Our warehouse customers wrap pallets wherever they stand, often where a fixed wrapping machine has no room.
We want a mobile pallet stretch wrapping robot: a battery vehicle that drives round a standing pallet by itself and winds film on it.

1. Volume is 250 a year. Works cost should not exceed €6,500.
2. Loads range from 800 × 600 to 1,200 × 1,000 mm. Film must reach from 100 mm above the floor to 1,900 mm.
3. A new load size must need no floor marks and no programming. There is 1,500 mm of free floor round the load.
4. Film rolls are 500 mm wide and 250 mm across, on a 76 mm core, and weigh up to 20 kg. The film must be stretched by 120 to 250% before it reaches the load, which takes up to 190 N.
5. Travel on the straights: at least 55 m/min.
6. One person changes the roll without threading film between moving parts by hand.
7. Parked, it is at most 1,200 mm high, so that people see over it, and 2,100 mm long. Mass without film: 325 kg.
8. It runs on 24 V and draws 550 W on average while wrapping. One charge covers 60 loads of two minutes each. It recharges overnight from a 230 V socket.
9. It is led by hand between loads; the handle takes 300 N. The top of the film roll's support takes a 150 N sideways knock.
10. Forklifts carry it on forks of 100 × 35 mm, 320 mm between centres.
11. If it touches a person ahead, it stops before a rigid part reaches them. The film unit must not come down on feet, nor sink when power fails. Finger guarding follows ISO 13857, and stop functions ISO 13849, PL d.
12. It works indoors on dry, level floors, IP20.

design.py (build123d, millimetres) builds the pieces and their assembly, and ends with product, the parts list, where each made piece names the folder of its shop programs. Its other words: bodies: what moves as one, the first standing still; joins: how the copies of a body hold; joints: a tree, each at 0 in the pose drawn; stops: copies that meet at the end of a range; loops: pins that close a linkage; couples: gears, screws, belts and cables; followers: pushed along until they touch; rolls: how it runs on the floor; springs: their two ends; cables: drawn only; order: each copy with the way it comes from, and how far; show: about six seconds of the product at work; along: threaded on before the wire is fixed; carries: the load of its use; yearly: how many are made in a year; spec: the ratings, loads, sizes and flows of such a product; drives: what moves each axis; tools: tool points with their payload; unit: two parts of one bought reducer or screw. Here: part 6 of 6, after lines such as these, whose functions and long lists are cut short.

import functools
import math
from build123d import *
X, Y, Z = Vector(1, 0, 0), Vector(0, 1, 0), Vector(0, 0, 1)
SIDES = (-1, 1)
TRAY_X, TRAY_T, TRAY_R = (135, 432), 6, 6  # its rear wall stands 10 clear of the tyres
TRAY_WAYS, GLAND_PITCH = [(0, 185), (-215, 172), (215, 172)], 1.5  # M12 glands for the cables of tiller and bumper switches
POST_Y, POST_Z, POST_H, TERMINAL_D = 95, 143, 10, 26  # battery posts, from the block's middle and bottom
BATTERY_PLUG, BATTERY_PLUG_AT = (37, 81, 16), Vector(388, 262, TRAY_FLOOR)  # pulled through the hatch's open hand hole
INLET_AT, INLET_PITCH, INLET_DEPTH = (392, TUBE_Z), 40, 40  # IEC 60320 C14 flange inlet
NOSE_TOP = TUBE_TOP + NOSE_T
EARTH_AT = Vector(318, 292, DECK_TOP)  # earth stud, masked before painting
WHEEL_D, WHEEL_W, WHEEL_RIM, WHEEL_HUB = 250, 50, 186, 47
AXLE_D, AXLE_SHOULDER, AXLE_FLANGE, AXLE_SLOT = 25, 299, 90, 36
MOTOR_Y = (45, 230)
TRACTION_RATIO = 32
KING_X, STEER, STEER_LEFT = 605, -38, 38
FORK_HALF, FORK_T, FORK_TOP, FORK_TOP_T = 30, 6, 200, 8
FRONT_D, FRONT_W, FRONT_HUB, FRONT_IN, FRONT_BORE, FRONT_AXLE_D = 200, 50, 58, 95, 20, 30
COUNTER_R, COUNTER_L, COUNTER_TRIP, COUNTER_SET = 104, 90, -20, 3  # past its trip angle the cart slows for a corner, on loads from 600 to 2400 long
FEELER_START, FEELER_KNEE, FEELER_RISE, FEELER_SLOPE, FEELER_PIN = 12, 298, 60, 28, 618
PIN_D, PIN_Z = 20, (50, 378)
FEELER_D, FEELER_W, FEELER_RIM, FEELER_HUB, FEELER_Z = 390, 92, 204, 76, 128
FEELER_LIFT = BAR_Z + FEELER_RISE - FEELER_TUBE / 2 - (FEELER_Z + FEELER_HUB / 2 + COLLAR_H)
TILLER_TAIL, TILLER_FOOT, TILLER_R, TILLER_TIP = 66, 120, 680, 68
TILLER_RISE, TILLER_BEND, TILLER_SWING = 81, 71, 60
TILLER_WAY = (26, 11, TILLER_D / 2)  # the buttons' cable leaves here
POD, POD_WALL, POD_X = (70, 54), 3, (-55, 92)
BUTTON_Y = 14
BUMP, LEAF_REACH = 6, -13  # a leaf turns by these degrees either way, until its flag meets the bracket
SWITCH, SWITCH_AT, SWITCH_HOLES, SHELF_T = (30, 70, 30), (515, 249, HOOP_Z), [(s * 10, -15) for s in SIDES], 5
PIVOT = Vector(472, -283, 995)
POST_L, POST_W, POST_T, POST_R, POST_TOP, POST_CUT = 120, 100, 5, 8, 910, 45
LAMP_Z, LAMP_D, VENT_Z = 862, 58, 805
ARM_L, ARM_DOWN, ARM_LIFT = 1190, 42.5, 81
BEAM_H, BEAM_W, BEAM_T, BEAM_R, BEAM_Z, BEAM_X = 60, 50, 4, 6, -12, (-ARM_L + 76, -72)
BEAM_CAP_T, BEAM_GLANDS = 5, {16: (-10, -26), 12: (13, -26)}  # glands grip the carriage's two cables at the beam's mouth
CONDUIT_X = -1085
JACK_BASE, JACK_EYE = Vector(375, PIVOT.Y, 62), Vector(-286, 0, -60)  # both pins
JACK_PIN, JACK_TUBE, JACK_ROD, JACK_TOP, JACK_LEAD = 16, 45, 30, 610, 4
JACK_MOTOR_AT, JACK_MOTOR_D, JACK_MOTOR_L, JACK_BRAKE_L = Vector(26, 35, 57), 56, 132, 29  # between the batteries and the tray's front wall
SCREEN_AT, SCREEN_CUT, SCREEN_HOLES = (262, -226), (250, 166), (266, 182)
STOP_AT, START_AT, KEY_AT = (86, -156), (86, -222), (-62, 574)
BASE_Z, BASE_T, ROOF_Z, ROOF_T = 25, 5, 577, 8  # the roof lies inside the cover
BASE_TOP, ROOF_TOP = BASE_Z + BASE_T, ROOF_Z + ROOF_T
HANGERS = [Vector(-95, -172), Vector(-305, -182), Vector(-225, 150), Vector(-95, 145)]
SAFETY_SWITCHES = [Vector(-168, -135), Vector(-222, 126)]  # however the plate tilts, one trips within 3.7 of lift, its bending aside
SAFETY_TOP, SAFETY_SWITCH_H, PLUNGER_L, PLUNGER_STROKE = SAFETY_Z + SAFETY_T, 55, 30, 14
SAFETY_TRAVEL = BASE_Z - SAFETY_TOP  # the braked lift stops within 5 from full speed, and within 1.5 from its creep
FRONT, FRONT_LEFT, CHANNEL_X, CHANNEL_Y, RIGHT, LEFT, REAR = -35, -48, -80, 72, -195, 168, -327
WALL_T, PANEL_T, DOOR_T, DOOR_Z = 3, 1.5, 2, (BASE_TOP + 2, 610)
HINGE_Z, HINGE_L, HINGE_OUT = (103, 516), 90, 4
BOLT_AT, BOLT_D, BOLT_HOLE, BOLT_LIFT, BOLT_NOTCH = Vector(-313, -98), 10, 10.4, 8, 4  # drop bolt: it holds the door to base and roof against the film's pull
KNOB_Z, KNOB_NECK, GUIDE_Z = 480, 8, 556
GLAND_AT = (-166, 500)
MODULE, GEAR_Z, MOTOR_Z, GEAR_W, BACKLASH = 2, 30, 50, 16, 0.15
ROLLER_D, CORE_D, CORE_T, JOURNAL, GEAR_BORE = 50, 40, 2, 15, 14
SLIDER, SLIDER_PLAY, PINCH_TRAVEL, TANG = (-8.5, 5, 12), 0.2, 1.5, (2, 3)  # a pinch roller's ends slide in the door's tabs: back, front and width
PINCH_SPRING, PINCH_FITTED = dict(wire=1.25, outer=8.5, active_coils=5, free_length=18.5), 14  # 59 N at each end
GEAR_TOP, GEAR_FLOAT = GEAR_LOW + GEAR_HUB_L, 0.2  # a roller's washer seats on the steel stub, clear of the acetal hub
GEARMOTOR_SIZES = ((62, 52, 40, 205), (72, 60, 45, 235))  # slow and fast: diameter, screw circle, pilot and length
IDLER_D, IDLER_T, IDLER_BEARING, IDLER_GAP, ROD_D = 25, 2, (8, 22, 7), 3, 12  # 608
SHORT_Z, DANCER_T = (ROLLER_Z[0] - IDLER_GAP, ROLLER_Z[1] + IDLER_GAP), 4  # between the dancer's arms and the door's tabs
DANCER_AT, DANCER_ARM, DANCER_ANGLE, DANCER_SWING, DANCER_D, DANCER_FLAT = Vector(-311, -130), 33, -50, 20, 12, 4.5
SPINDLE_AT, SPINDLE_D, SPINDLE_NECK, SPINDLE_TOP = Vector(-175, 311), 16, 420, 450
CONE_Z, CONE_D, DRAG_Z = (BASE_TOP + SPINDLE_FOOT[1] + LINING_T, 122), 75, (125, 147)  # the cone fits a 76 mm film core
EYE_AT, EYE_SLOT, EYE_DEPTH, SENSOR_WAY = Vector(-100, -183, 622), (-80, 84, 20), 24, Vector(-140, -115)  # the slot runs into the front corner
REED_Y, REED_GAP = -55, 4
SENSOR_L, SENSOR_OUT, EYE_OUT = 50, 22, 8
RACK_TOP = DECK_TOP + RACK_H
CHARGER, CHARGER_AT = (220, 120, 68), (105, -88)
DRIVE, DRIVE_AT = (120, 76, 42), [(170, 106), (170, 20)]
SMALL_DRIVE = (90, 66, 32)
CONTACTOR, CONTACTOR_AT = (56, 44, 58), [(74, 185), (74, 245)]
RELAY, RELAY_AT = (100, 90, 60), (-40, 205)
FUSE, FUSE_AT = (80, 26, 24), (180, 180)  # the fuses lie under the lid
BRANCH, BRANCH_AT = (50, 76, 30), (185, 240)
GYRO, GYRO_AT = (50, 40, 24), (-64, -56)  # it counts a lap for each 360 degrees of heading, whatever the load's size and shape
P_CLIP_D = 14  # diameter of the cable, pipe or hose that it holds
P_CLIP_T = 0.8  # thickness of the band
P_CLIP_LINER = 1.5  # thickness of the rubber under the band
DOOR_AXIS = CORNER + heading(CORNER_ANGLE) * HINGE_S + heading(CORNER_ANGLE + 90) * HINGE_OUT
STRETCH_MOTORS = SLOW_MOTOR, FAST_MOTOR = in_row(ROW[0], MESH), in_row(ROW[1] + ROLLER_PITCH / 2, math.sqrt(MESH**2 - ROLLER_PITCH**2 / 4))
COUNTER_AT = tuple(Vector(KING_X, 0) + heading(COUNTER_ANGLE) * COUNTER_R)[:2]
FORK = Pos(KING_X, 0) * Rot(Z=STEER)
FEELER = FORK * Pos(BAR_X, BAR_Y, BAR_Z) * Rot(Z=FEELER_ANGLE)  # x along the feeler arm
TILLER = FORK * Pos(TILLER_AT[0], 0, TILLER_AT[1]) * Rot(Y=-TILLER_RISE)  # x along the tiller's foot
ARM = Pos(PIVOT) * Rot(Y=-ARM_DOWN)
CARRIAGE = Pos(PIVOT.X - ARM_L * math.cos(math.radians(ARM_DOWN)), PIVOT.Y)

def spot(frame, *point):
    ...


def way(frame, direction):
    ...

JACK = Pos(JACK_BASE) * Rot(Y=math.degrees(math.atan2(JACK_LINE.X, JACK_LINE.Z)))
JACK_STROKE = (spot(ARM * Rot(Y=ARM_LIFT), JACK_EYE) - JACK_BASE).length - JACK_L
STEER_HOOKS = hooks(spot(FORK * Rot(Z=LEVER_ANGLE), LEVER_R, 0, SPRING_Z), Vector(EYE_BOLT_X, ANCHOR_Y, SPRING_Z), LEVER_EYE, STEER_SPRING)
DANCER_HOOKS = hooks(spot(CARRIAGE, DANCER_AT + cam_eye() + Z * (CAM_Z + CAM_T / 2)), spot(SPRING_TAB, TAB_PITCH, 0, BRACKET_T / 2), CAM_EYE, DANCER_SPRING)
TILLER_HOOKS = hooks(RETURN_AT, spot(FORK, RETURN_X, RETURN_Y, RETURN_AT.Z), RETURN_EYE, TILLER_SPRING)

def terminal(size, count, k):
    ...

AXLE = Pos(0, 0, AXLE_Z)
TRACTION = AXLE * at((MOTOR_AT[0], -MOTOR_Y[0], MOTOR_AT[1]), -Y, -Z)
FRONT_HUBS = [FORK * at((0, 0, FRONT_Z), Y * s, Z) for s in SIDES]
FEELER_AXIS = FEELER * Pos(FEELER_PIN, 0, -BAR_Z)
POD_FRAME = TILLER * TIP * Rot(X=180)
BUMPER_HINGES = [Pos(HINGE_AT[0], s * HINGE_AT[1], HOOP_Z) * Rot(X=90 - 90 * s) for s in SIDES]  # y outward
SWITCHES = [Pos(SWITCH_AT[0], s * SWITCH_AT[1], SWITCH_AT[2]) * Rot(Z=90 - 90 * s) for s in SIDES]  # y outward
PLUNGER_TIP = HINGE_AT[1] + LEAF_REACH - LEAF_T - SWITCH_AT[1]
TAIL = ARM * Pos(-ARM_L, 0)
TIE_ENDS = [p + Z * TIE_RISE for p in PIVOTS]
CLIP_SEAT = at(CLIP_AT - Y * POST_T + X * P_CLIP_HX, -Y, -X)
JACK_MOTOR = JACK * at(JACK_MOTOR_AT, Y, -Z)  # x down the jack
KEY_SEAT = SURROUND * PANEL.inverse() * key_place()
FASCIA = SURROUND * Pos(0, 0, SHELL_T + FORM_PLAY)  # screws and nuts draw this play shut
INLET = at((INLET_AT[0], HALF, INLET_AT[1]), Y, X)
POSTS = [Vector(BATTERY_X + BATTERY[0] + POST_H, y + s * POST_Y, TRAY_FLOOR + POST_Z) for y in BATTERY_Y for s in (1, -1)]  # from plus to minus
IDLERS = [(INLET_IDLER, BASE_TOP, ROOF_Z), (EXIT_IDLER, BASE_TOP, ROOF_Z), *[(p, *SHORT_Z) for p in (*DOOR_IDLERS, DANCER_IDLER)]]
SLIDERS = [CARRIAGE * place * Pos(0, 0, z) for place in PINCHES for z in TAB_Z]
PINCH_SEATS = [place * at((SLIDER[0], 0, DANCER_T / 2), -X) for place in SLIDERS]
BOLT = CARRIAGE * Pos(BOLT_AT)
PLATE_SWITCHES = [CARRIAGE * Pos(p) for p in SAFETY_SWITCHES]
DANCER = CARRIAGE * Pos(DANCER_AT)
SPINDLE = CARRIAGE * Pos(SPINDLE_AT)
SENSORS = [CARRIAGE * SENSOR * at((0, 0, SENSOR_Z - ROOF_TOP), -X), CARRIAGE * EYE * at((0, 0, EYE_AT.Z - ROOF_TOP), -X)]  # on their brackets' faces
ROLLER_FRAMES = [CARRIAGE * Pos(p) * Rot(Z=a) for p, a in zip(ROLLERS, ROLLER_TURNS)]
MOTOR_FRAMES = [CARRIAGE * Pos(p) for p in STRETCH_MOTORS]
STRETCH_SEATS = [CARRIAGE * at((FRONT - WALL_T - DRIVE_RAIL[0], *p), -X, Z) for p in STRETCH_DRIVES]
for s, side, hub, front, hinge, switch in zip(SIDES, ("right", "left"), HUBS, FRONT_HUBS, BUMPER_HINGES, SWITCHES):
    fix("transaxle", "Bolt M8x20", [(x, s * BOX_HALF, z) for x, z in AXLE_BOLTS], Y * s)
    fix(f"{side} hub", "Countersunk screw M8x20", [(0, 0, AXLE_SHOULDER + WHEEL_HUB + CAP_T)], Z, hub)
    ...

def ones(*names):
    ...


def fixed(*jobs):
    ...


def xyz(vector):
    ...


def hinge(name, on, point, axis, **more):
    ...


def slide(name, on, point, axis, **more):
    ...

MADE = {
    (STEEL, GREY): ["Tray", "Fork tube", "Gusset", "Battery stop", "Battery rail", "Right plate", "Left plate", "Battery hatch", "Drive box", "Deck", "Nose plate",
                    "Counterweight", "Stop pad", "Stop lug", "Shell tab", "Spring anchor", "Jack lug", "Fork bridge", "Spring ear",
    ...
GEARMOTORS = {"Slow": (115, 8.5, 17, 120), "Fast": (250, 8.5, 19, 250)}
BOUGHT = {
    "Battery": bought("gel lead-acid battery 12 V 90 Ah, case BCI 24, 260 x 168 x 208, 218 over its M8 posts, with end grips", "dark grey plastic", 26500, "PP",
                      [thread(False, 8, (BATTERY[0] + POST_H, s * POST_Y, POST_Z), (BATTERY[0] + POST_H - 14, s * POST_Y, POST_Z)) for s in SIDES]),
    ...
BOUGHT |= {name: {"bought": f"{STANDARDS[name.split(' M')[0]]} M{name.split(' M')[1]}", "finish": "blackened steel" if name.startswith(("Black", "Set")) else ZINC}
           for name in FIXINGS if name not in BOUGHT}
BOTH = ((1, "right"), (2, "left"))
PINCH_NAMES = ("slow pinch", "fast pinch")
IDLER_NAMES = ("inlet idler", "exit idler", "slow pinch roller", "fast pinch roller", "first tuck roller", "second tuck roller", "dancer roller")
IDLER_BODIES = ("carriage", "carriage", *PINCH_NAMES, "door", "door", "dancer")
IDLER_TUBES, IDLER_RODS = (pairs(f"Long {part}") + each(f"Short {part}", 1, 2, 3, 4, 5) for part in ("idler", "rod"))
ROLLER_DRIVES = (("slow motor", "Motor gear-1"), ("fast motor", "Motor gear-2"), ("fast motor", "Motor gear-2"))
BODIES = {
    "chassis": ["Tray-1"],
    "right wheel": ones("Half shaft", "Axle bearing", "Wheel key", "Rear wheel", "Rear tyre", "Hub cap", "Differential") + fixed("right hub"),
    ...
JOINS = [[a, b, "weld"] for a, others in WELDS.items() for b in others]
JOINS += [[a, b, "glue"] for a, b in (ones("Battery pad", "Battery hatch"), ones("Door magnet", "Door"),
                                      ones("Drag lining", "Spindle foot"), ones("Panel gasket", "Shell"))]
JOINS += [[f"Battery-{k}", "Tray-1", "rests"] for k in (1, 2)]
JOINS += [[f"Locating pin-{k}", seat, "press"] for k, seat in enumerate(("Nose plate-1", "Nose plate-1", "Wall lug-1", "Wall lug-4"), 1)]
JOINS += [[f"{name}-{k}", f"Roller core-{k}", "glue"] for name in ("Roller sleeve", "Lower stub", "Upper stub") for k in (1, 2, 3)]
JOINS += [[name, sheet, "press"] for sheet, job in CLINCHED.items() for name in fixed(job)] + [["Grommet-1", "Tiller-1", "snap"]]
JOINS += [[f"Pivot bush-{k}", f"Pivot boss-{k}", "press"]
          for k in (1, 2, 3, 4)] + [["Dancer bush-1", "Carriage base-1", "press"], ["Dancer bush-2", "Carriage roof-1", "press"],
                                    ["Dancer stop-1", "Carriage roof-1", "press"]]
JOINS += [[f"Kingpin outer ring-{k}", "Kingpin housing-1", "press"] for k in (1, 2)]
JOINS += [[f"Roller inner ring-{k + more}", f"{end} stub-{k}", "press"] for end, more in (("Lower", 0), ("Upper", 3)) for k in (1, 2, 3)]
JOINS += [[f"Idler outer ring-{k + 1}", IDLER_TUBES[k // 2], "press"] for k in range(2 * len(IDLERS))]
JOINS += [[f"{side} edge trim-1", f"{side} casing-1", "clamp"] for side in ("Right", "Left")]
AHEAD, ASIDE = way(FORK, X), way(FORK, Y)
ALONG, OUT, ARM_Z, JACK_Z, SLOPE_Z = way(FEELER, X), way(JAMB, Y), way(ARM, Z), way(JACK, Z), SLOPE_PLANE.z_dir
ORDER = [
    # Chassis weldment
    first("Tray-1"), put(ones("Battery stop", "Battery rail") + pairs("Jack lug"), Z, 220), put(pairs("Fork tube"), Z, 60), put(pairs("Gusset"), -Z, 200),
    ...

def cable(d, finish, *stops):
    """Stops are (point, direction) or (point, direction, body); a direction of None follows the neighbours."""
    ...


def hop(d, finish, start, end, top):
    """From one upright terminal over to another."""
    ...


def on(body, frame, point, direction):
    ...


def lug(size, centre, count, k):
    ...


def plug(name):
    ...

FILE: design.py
def post(k, side):
    """Where a lead leaves the terminal on the kth post."""
    return POSTS[k] + X * 7 + side * (TERMINAL_D / 2)


def stretch_lug(k, number):
    return spot(STRETCH_SEATS[k], terminal(SMALL_DRIVE, 5, number))


def in_carriage(point, direction=None):
    return on("carriage", CARRIAGE, point, direction)


def to_plate_switch(k, aside, direction):
    return in_carriage(SAFETY_SWITCHES[k] + aside + Z * (BASE_TOP + SAFETY_SWITCH_H), direction)


def to_lid(d, start, loop, *ends):
    """With a loop that lets the lid be lifted off and laid aside."""
    return cable(d, GREY_LEAD, (start, Z), (start + Z * 60, Z), ((loop, -70, 520), X), ((loop + 150, 10, 500), Y), *ends)


def to_panel(d, start, loop, point, depth):
    back = spot(FASCIA, *point, -depth)
    return to_lid(d, start, loop, (back - SLOPE_Z * 40, SLOPE_Z), (back, SLOPE_Z))


def to_bumper(k, side, *stops):
    gland, switch = TRAY_WAYS[k + 1], spot(SWITCHES[k], 0, -SWITCH[1] / 2)
    return cable(5, GREY_LEAD, (RELAY_LUGS[2 + k], Z), *stops, ((TRAY_X[1] - 14, *gland), X), ((TRAY_X[1] + 24, *gland), X),
                 ((482, side * 215, 142), (0.4, 0, -1)), ((524, side * 196, 112), (0.4, -side, -0.6)), ((520, side * 182, 88), -Z), (switch, Y * side))


def to_jack(d, finish, along, *stops):
    """Down to the top of the jack's motor or brake, so far along it."""
    return cable(d, finish, *stops, on("jack", JACK_MOTOR, (-JACK_MOTOR_D / 2 - 40, 6, along), X), on("jack", JACK_MOTOR, (-JACK_MOTOR_D / 2, 0, along), X))


def through_foot(aside):
    """Up behind the fork tube, round its corner and through the post's foot."""
    x, y = PIVOT.X - POST_L / 2, PIVOT.Y + aside
    return [((x + 2, y + 40, 200), (0.2, -1, 0)), ((x + 6, y, 240), Z), ((x + 10, y, 263), (0.4, 0, 1)), ((x + 24, y, 320), (0.1, 0, 1))]


def up_the_arm(aside, in_clip, gland):
    """Up the post to its clip, in a free loop under the pivot pin, and through a gland and the beam to the conduit.
    The loop is as long with the arm down as with the arm up, and slack between."""
    y, z = BEAM_GLANDS[gland]
    clip = spot(CLIP_SEAT, -in_clip, 0, P_CLIP_D / 2 + P_CLIP_LINER + P_CLIP_T)
    return [*through_foot(aside), (clip - Z * 20, Z), (clip + Z * 20, Z), on("arm", ARM, (0, y, z - 30), Z), on("arm", ARM, (-30, y, z), -X),
            on("arm", ARM, (BEAM_X[1] - 20, y, z), -X), on("arm", ARM, (CONDUIT_X + 40, y / 2, BEAM_Z + 8), -X),
            on("arm", ARM, (CONDUIT_X, 0, BEAM_Z - BEAM_H / 2 + 2), -Z), *CONDUIT, in_carriage((FRONT - 14, *GLAND_AT), -X)]


RED, DARK, GREY_LEAD = "red rubber", "black rubber", "grey rubber"
FUSE_OUT, FUSE_IN = (lug(FUSE, FUSE_AT, 2, k) for k in (0, 1))
(FIRST_OUT, MAIN_IN), (SECOND_IN, MAIN_OUT) = ([lug(CONTACTOR, p, 2, k) for k in (0, 1)] for p in CONTACTOR_AT)

RELAY_LUGS = [lug(RELAY, RELAY_AT, 7, k) for k in range(7)]  # board, stop button, right and left bumper, carriage, first and second contactor
TRACTION_LUGS, LIFT_LUGS = ([lug(DRIVE, p, 5, k) for k in range(5)] for p in DRIVE_AT)  # plus, minus, bus, motor, encoder
CHARGER_LUGS = [lug(CHARGER, CHARGER_AT, 5, k) for k in range(5)]  # plus, minus, lockout, unused, mains
BRANCH_LUGS = [lug(BRANCH, BRANCH_AT, 6, k) for k in range(6)]  # carriage, minus, switched in, battery in, charger, control
PLUG_PLUS, PLUG_MINUS = ([BATTERY_PLUG_AT + Vector(x, s * BATTERY_PLUG[1] / 2, BATTERY_PLUG[2] / 2) for s in (1, -1)] for x in (8, -8))  # battery side, machine side
SLEEVES = (-9, 9)  # in the post's foot, from its middle: one for the carriage's feed, and one for the safety and lamp cables
# The conduit bulges to the left, so that it is long enough with the arm up
CONDUIT = [on("arm", ARM, (CONDUIT_X, 0, BEAM_Z - BEAM_H / 2 - 18), -Z), ((-288, -214, 158), (-0.35, 0.9, -0.2), "arm"), ((-332, -122, 210), Z, "carriage"),
           ((-312, -126, 366), (0.05, -0.3, 0.95), "carriage"), ((-326, -226, 460), (-0.2, -0.85, 0.45), "carriage"),
           ((-352, -380, 510), (-0.4, -0.9, 0.05), "carriage"), in_carriage((FRONT + 18, *GLAND_AT), -X)]

# Supply: two 12 V 90 Ah blocks in series give 24 V through a 100 A fuse on the plus post, the battery plug and the 63 A main fuse (10 mm2).
#   The charger, 230 V from the inlet, feeds 12 A in through a 20 A fuse (2.5 mm2); the inlet's earth goes to the chassis and to the charger.
# Power rail, 24 V 50 A (110 A for seconds), behind two contactors in series (10 mm2): traction drive (21 A, 52 A peak) to the traction motor,
#   lift drive (16 A, 28 A peak) to the jack's motor, encoder and end switches, and through a 20 A fuse, post, arm and conduit (2 x 2.5 mm2 and
#   the bus pair) the two stretch drives (fast 13 A, 29 A peak; the slow one brakes, and gives 3 A back) to the gearmotors and their encoders.
# Control rail, 24 V 2.8 A, behind its 4 A fuse and the key switch: safety relay, touch panel, lamp, sounder, heading and corner sensors,
#   start and tiller buttons, charger lockout, and the board's 5 V 0.5 A.
# Stop rail, 24 V 1.9 A, from the safety relay's three outputs: the two contactor coils, and through the board's switches the traction brake (0.8 A)
#   and the jack's brake (0.5 A). A 20 V suppressor in series with each brake's diode drops it in 30 ms. The emergency stop, each bumper switch,
#   the safety plate's two switches and the door's switch have two channels each to the relay, which also reads the contactors' mirror contacts.
#   Each of them cuts all drives and drops both brakes, until the start button resets the relay. The board can drop it too, by its consent input.
#   The key's sprung position mutes bumper and safety plate, and nothing else, for 20 s, to back off or lift at a creep.
# The RS-485 bus joins board, panel, heading sensor and the four drives.
CABLES = [
    # The link and the minus lead are long enough to draw the blocks out with their terminals on
    cable(7, RED, (post(1, -Z), -Z), ((378, 160, 90), -Z), ((378, 76, 40), -Y), ((378, -8, 90), Z), (post(2, -Z), Z)),
    cable(7, RED, (post(0, -Z), -Z), ((396, 338, 70), -Z), (PLUG_PLUS[0], -Y)),
    cable(7, DARK, (post(3, Z), Z), ((374, -100, 230), Y), ((372, 40, 214), Y), ((392, 250, 130), (0, 1, -0.6)), ((380, 338, 66), -Z), (PLUG_MINUS[0], -Y)),
    cable(7, RED, (PLUG_PLUS[1], -Y), ((408, 160, 90), Z), ((396, 160, 290), Z), ((300, 172, 372), -X), (FUSE_IN, -Z)),
    cable(7, DARK, (PLUG_MINUS[1], -Y), ((396, 130, 80), Z), ((404, 110, 280), Z), ((310, 96, 386), -X), (TRACTION_LUGS[1], -Z)),
    hop(7, RED, FUSE_OUT, MAIN_IN, 385), hop(7, RED, FIRST_OUT, SECOND_IN, 380), hop(7, RED, MAIN_OUT, TRACTION_LUGS[0], 430),
    hop(6, RED, TRACTION_LUGS[0], LIFT_LUGS[0], 378), hop(6, DARK, TRACTION_LUGS[1], LIFT_LUGS[1], 392),
    hop(7, RED, FUSE_OUT, BRANCH_LUGS[3], 360), hop(7, RED, MAIN_OUT, BRANCH_LUGS[2], 390), hop(4, DARK, TRACTION_LUGS[1], BRANCH_LUGS[1], 400),
    hop(4, GREY_LEAD, plug("bus"), BRANCH_LUGS[0], 440),
    hop(4, RED, CHARGER_LUGS[0], BRANCH_LUGS[4], 470), hop(4, DARK, CHARGER_LUGS[1], LIFT_LUGS[1], 415),
    hop(4, GREY_LEAD, CHARGER_LUGS[2], plug("charger"), 420),
    cable(7, DARK, (spot(INLET, 0, 0, -INLET_DEPTH), -Y), ((392, 268, 280), Z), ((330, 120, 430), (-0.4, -1, 0)), (CHARGER_LUGS[4], -Z)),
    # Protective earth, green and yellow
    cable(4, "#8fb830 rubber", (spot(INLET, -8, 0, -INLET_DEPTH), -Y), ((376, 286, 254), Z), (EARTH_AT + Vector(20, 0, 4.5), -X)),
    hop(3, RED, BRANCH_LUGS[5], plug("supply"), 430), hop(3, DARK, TRACTION_LUGS[1], plug("supply"), 400),
    hop(4, GREY_LEAD, plug("bus"), LIFT_LUGS[2], 372), hop(4, GREY_LEAD, LIFT_LUGS[2], TRACTION_LUGS[2], 365),
    hop(6, GREY_LEAD, plug("safety"), RELAY_LUGS[0], 410), hop(4, GREY_LEAD, plug("gyro"), lug(GYRO, GYRO_AT, 2, 1), 356),
    *[cable(4, GREY_LEAD, (start, Z), ((start.X + 18, (start.Y + y) / 2, 378), (1, (y - start.Y) / 40, 0)), ((x - CONTACTOR[0] / 2 - 14, y, 345), -Z),
            ((x - CONTACTOR[0] / 2, y, RACK_TOP + 36), X)) for start, (x, y) in zip(RELAY_LUGS[5:], CONTACTOR_AT)],
    cable(9, DARK, (TRACTION_LUGS[3], Z), ((170, 40, 410), (-1, -1, 0)), ((80, -140, 400), None), ((36, -206, 300), -Z), ((32, -204, 226), -Z),
          (spot(TRACTION, 0, 58, MOTOR_Y[1] - MOTOR_Y[0] - 30), -X)),
    cable(4, GREY_LEAD, (plug("brake"), Z), ((-60, -90, 345), -Y), ((-44, -226, 296), (0, -0.6, -1)), (spot(TRACTION, -43.5, 0, MOTOR_Y[1] - MOTOR_Y[0] + 20), -Z)),
    to_jack(9, DARK, JACK_MOTOR_L - 10, (LIFT_LUGS[3], Z), ((280, 16, 376), (1, -0.3, 0)), ((404, -56, 300), (0.3, -0.6, -1))),
    to_jack(5, GREY_LEAD, JACK_MOTOR_L - 60, (LIFT_LUGS[4], Z), ((280, 30, 396), (1, -0.4, 0)), ((404, -62, 320), (0.3, -0.6, -1))),
    to_jack(4, GREY_LEAD, JACK_MOTOR_L + 14, (plug("lift brake"), Z), (plug("lift brake") + Z * 70, Z), ((200, -14, 450), X), ((398, -44, 290), (0.2, -0.5, -1))),
    to_panel(6, plug("panel"), 220, SCREEN_AT, 38), to_panel(5, RELAY_LUGS[1], 130, STOP_AT, 45), to_panel(5, plug("start"), 110, START_AT, 45),
    to_lid(4, plug("key"), 20, (spot(KEY_SEAT, 0, 0, -70), way(KEY_SEAT, Z)), (spot(KEY_SEAT, 0, 0, -18), way(KEY_SEAT, Z))),
    cable(4, GREY_LEAD, (plug("corner"), Z), (plug("corner") + Z * 60, Z), ((120, -20, 436), X), ((440, -24, 330), (0.5, -0.2, -0.8)),
          ((540, -96, 312), (1, -0.4, 0)), ((COUNTER_AT[0] - 26, COUNTER_AT[1], 322), X), ((*COUNTER_AT, FORK_TOP + 3 + COUNTER_L), -Z)),
    to_bumper(0, -1, ((110, -60, 460), (1, -1, 0)), ((300, -156, 400), (1, -0.2, -0.7)), ((384, -200, 240), -Z)),
    to_bumper(1, 1, ((200, 206, 420), X), ((384, 215, 250), -Z)),
    # The tiller's lead runs on the middle line, between the steered wheels and beside the tiller's spring
    cable(4, GREY_LEAD, (plug("tiller"), Z), (plug("tiller") + Z * 60, Z), ((200, 6, 426), X), ((384, 8, 260), -Z), ((TRAY_X[1] - 12, *TRAY_WAYS[0]), X),
          ((TRAY_X[1] + 24, *TRAY_WAYS[0]), X), ((515, 0, 178), X), on("steering", FORK, (-30, 14, 170), X), on("steering", FORK, (100, 15, 128), X),
          on("tiller", TILLER, TILLER_WAY, -Z), on("tiller", TILLER, (TILLER_WAY[0] + 22, 8, -4), X),
          *[on("tiller", TILLER * Pos(TILLER_FOOT, 0, TILLER_R) * Rot(Y=-TILLER_BEND * k / 4), (0, 0, -TILLER_R), X) for k in range(5)],
          on("tiller", POD_FRAME, (POD_X[1] - 20, BUTTON_Y - 6, -2), X)),
    cable(3, GREY_LEAD, on("tiller", POD_FRAME, (POD_X[1] - 20, BUTTON_Y - 2, -2), -X), on("tiller", POD_FRAME, (POD_X[1] - 32, 0, -2), -Y),
          on("tiller", POD_FRAME, (POD_X[1] - 20, 2 - BUTTON_Y, -2), X)),
    cable(4, GREY_LEAD, (plug("lamp"), Z), (plug("lamp") + Z * 50, Z), ((150, -156, 395), X), ((388, -184, 270), (0.4, -0.2, -1)), *through_foot(SLEEVES[1] + 2.5),
          ((462, PIVOT.Y, 800), Z), ((PIVOT.X + POST_L / 2 - 14, PIVOT.Y, LAMP_Z), X)),
    cable(9, DARK, (BRANCH_LUGS[0], Z), ((240, 20, 460), -Y), ((310, -146, 400), (1, -0.4, -0.7)), ((392, -196, 250), None),
          *up_the_arm(SLEEVES[0], -2.4, 16), in_carriage((-112, -160, 460), -Z), (stretch_lug(1, 0), X, "carriage")),
    # Four pairs: two run through the safety plate's switches in series, and two go on to the door's
    cable(5, GREY_LEAD, (RELAY_LUGS[4], Z), ((130, -40, 476), (1, -1, 0)), ((310, -136, 416), (1, -0.3, -0.7)), ((402, -172, 256), None),
          *up_the_arm(SLEEVES[1] - 2, 4.4, 12), in_carriage((-124, -150, 450), -Z), in_carriage((-150, -146, 200), -Z), to_plate_switch(0, Vector(0, -5), -Z)),
    *[cable(13, DARK, *through_foot(aside)) for aside in SLEEVES],
    cable(5, GREY_LEAD, to_plate_switch(0, Vector(4, 3), Z), in_carriage((-180, 0, 130), (-0.3, 1, 0)), to_plate_switch(1, Vector(), -Z)),
    cable(4, GREY_LEAD, to_plate_switch(0, Vector(-4, 3), Z), in_carriage((-160, -122, 260), Z),
          in_carriage((-147, -115, 450), Z), in_carriage(SENSOR_WAY - X * 7 + Z * ROOF_TOP, Z), in_carriage((-190, -114, GEAR_TOP + 12), -X),
          in_carriage((-280, -70, GEAR_TOP + 8), (-1, 0.5, 0)), in_carriage((REAR + DOOR_T + REED_GAP + 6, REED_Y, ROOF_TOP + 14), -Z)),
    cable(22, DARK, *CONDUIT),
    cable(7, DARK, (stretch_lug(1, 1), -X, "carriage"), in_carriage((-112, -140, 350), -Z), (stretch_lug(0, 0), X, "carriage")),
    cable(7, DARK, (stretch_lug(1, 3), -X, "carriage"), in_carriage((-112, -106, 360), -Z), in_carriage((-140, -64, 280), (-0.8, 1, 0)),
          in_carriage(FAST_MOTOR + Z * (ROOF_Z - GEARMOTOR_SIZES[1][3]), Z)),
    cable(6, DARK, (stretch_lug(0, 3), -X, "carriage"), in_carriage((-118, -80, 262), Y), in_carriage((-160, 50, 296), (-1, 1, 0)),
          in_carriage(SLOW_MOTOR + Z * (ROOF_Z - GEARMOTOR_SIZES[0][3]), Z)),
    cable(4, GREY_LEAD, (stretch_lug(1, 2), -X, "carriage"), in_carriage((-138, -120, 480), Z), in_carriage(SENSOR_WAY + Z * ROOF_TOP, Z),
          in_carriage((-166, -164, ROOF_TOP + 36), (-1, -0.9, 0)), on("carriage", SENSORS[0], (0, 0, SENSOR_OUT - SENSOR_L), Z)),
    cable(4, GREY_LEAD, (stretch_lug(1, 4), -X, "carriage"), in_carriage((-130, -112, 480), Z), in_carriage(SENSOR_WAY + X * 7 + Z * ROOF_TOP, Z),
          in_carriage((-136, -120, ROOF_TOP + 20), Z), on("carriage", SENSORS[1], (0, 0, EYE_OUT - SENSOR_L), Z)),
]


def wrapping(turn):
    """All that turns while the robot drives on and pays out film, stretched 120%, by the rear wheels' angle."""
    fast, idler = -turn * WHEEL_D / ROLLER_D * GEAR_Z / MOTOR_Z, turn * WHEEL_D / IDLER_D
    idlers = {name: idler * share for name, share in zip(IDLER_NAMES, (-0.45, -1, -0.45, -1, -0.7, -1, 1))}
    return {"right wheel": turn, "right front wheel": turn * WHEEL_D / FRONT_D, "left front wheel": turn * WHEEL_D / FRONT_D,
            "feeler wheel": turn * WHEEL_D / FEELER_D, "slow motor": 0.45 * fast, "fast motor": fast, "roll cone": 0.45 * turn, **idlers}


product = {
    "name": "Mobile pallet stretch wrapping robot",
    "yearly": 250,
    "pieces": {name: {"folder": name.lower().replace(" ", "_"), "material": material, "finish": finish} for (material, finish), names in MADE.items()
               for name in names} | BOUGHT,
    "bodies": BODIES,
    "joins": JOINS,
    "joints": [
        hinge("right wheel", "chassis", AXLE.position - Y * AXLE_SHOULDER, Y),
        hinge("left wheel", "chassis", AXLE.position + Y * AXLE_SHOULDER, Y),
        hinge("traction rotor", "chassis", TRACTION.position, Y),
        # It has no motor: spring and feeler steer it round the load with the tiller upright. Further either way, the wheels would meet the tray
        hinge("steering", "chassis", (KING_X, 0, NOSE_TOP), Z, range=[0, STEER_LEFT - STEER]),
        *[hinge(f"{side} front wheel", "steering", spot(hub, 0, 0, FRONT_IN + FRONT_HUB / 2), ASIDE) for side, hub in zip(("right", "left"), FRONT_HUBS)],
        slide("feeler height", "steering", spot(FEELER, FEELER_PIN, 0, FEELER_RISE), Z, range=[6 - PIN_Z[0], FEELER_LIFT],
              holds_by=[*fixed("feeler clamp"), "Feeler pin-1"], comes_out=True),
        hinge("feeler wheel", "feeler height", spot(FEELER_AXIS, 0, 0, FEELER_Z), Z),
        hinge("tiller", "steering", TILLER.position, ASIDE, range=[0, TILLER_SWING], holds_by="hand"),
        *[hinge(f"{side} bumper", "chassis", place.position, Z * s, range=[-BUMP, BUMP], flexes="Bumper hoop-1")
          for side, s, place in zip(("right", "left"), SIDES, BUMPER_HINGES)],
        *[slide(f"{side} plunger", "chassis", spot(place, 0, PLUNGER_TIP - 13), way(place, -Y), range=[0, 5]) for (_, side), place in zip(BOTH, SWITCHES)],
        {**hinge("lift", "chassis", PIVOT, Y, range=[0, ARM_LIFT]), "moves": "arm"},
        hinge("carriage", "arm", TAIL.position, -Y, range=[0, ARM_LIFT]),
        hinge("tie rod", "chassis", TIE_ENDS[0], Y, range=[0, ARM_LIFT]),
        hinge("jack", "chassis", JACK_BASE, -Y, range=[-1, 8]),
        slide("jack rod", "jack", spot(JACK, 0, 0, JACK_TOP), JACK_Z, range=[0, math.floor(JACK_STROKE)]),
        hinge("jack screw", "jack", spot(JACK, 0, 0, 57), JACK_Z),
        *[hinge(f"roller {k}", "carriage", frame.position + Z * ROOF_TOP, Z) for k, frame in enumerate(ROLLER_FRAMES, 1)],
        *[hinge(name, "carriage", frame.position + Z * ROOF_Z, Z) for name, frame in zip(("slow motor", "fast motor"), MOTOR_FRAMES)],
        # The door has no stop of its own: it opens until the screw heads of its hinges meet
        hinge("door", "carriage", spot(CARRIAGE, DOOR_AXIS + Z * HINGE_Z[0]), -Z, range=[0, 175], after={"door bolt": BOLT_LIFT},
              holds_by=["Door bolt-1", "Carriage base-1"]),
        slide("door bolt", "door", spot(BOLT, 0, 0, GUIDE_Z), Z, range=[0, BOLT_LIFT], holds_by="hand"),
        slide("safety plate", "carriage", spot(CARRIAGE, HANGERS[0] + Z * BASE_Z), Z, range=[0, SAFETY_TRAVEL], holds_by="load"),
        *[slide(f"{side} plate plunger", "carriage", spot(place, 0, 0, BASE_TOP), Z, range=[0, PLUNGER_STROKE]) for (_, side), place in zip(BOTH, PLATE_SWITCHES)],
        *[slide(name, "door", spot(place, 0, 0, DANCER_T / 2), way(place, X), range=[-PINCH_TRAVEL, PINCH_TRAVEL]) for name, place in zip(PINCH_NAMES, SLIDERS[1::2])],
        hinge("dancer", "carriage", DANCER.position + Z * ROOF_TOP, Z, range=[0, DANCER_SWING]),
        *[hinge(name, on, spot(CARRIAGE, p + Z * top), Z) for name, on, (p, _, top) in zip(IDLER_NAMES, IDLER_BODIES, IDLERS)],
        hinge("roll cone", "carriage", SPINDLE.position + Z * CONE_Z[1], Z),
    ],
    "stops": [
        {"joint": "steering", "at": 0, "between": ["Cross bar-1", "Steering buffer-1"]},
        {"joint": "steering", "at": STEER_LEFT - STEER, "between": ["Stop lug-1", "Steering buffer-2"]},
        {"joint": "feeler height", "at": FEELER_LIFT, "between": ["Feeler collar-2", "Feeler reach-1"]},
        *[{"joint": f"{side} bumper", "at": s * BUMP, "between": [f"Bumper flag-{k}", f"Bumper bracket-{k}"]} for k, side in BOTH for s in SIDES],
        {"joint": "tiller", "at": 0, "between": ["Tiller-1", "Tiller buffer-1"]},
        {"joint": "tiller", "at": TILLER_SWING, "between": ["Tiller-1", "Tiller stop-1"]},
        *[{"joint": "dancer", "at": a, "between": ["Dancer cam-1", "Dancer stop-1"]} for a in (0, DANCER_SWING)],
        {"joint": "door", "at": 0, "between": ["Door-1", "Carriage roof-1"]},
        *[{"joint": "door bolt", "at": a, "between": ["Door knob-1", "Door-1"]} for a in (0, BOLT_LIFT)],
        {"joint": "safety plate", "at": 0, "between": [fixed("hanger washers")[0], "Carriage base-1"]},
        {"joint": "safety plate", "at": SAFETY_TRAVEL, "between": ["Safety plate-1", "Carriage base-1"]},
        *[{"joint": name, "at": s * PINCH_TRAVEL, "between": [f"Pinch slider-{2 * k + 1}", "Door tab-1"]} for k, name in enumerate(PINCH_NAMES) for s in SIDES],
    ],
    "loops": [{"between": ["tie rod", "carriage"], "at": xyz(TIE_ENDS[1]), "axis": xyz(Y)},
              {"between": ["jack rod", "arm"], "at": xyz(spot(ARM, JACK_EYE)), "axis": xyz(Y)}],
    "couples": [
        {"follows": "traction rotor", "drive": "right wheel", "ratio": TRACTION_RATIO, "between": ["Traction rotor-1", "Differential-1"], "unit": True},
        # Only on a straight run: in a turn the differential lets the wheels differ
        {"follows": "left wheel", "drive": "right wheel", "ratio": 1, "between": ["Half shaft-2", "Differential-1"], "unit": True},
        {"follows": "jack screw", "drive": "jack rod", "ratio": -360 / JACK_LEAD, "between": ["Jack screw-1", "Jack rod-1"], "unit": True},
        *[{"follows": f"roller {k}", "drive": motor, "ratio": -MOTOR_Z / GEAR_Z, "between": [f"Roller gear-{k}", gear]}
          for k, (motor, gear) in enumerate(ROLLER_DRIVES, 1)],
    ],
    "followers": [{"joint": f"{side} plunger", "between": [f"Switch plunger-{k}", f"Bumper flag-{k}"], "toward": -1} for k, side in BOTH]
    + [{"joint": f"{side} plate plunger", "between": [f"Plate plunger-{k}", "Safety plate-1"], "toward": -1} for k, side in BOTH]
    + [{"joint": name, "between": [IDLER_TUBES[k + 1], f"Roller sleeve-{k}"], "toward": 1} for k, name in enumerate(PINCH_NAMES, 1)],
    # The front wheels roll too, but along the steering's heading
    "rolls": {"along": xyz(X), "wheels": [["right wheel", "Rear tyre-1"], ["left wheel", "Rear tyre-2"]], "driven_by": "right wheel"},
    "springs": [
        {"copy": "Steering spring-1", "from": ["steering", xyz(STEER_HOOKS[0])], "to": ["chassis", xyz(STEER_HOOKS[1])]},
        {"copy": "Dancer spring-1", "from": ["dancer", xyz(DANCER_HOOKS[0])], "to": ["carriage", xyz(DANCER_HOOKS[1])]},
        {"copy": "Tiller spring-1", "from": ["tiller", xyz(TILLER_HOOKS[0])], "to": ["steering", xyz(TILLER_HOOKS[1])]},
        *[{"copy": f"Pinch spring-{k + 1}", "from": [PINCH_NAMES[k // 2], xyz(seat.position)], "to": ["door", xyz(spot(seat, 0, 0, PINCH_FITTED))]}
          for k, seat in enumerate(PINCH_SEATS)],
    ],
    "drives": [
        # One motor drives both rear wheels, and these are their sums
        {"joint": "right wheel", "by": ["Traction motor-1", "Traction rotor-1"], "rated": 38, "peak": 95, "speed": 497, "brake": True},
        # The brake stops the jack's motor, and the screw locks itself. The last 150 mm down to the floor are run at a creep of 22 mm/s at the carriage
        {"joint": "jack rod", "by": ["Jack housing-1", "Jack rod-1"], "rated": 3600, "peak": 6000, "speed": 22, "brake": True},
        *[{"joint": f"{name.lower()} motor", "by": ones(f"{name} gearmotor", f"{name} gearmotor shaft"), "rated": rated, "peak": peak, "speed": 6 * rpm}
          for name, (rpm, rated, peak, _) in GEARMOTORS.items()],
    ],
    "tools": [{"on": "Roll cone-1", "at": xyz(SPINDLE.position + Z * 290), "payload_kg": 20}],
    "carries": [{"on": ["Roll cone-1"], "newtons": 200}],
    "cables": CABLES,
    "order": ORDER,
    "show": [
        {"light": True, "seconds": 0.4},
        {"move": {"steering": -STEER}, "seconds": 0.8},
        {"move": wrapping(240) | {"dancer": 10}, "seconds": 0.8, "steady": True},
        {"move": wrapping(840) | {"jack rod": math.floor(JACK_STROKE)}, "seconds": 2.2, "steady": True},
        {"move": wrapping(1320) | {"jack rod": 0}, "seconds": 1.8, "steady": True},
    ],
    "spec": {
        "grams": 325000, "volts": 24, "watts": 550, "ip": 20,  # the watts are the mean draw while it wraps
        "loads": [{"joint": "tiller", "newtons": 300}, {"on": "Roll spindle-1", "newtons": 150, "way": xyz(Y), "at": xyz(SPINDLE.position + Z * SPINDLE_NECK)}],
    },
}
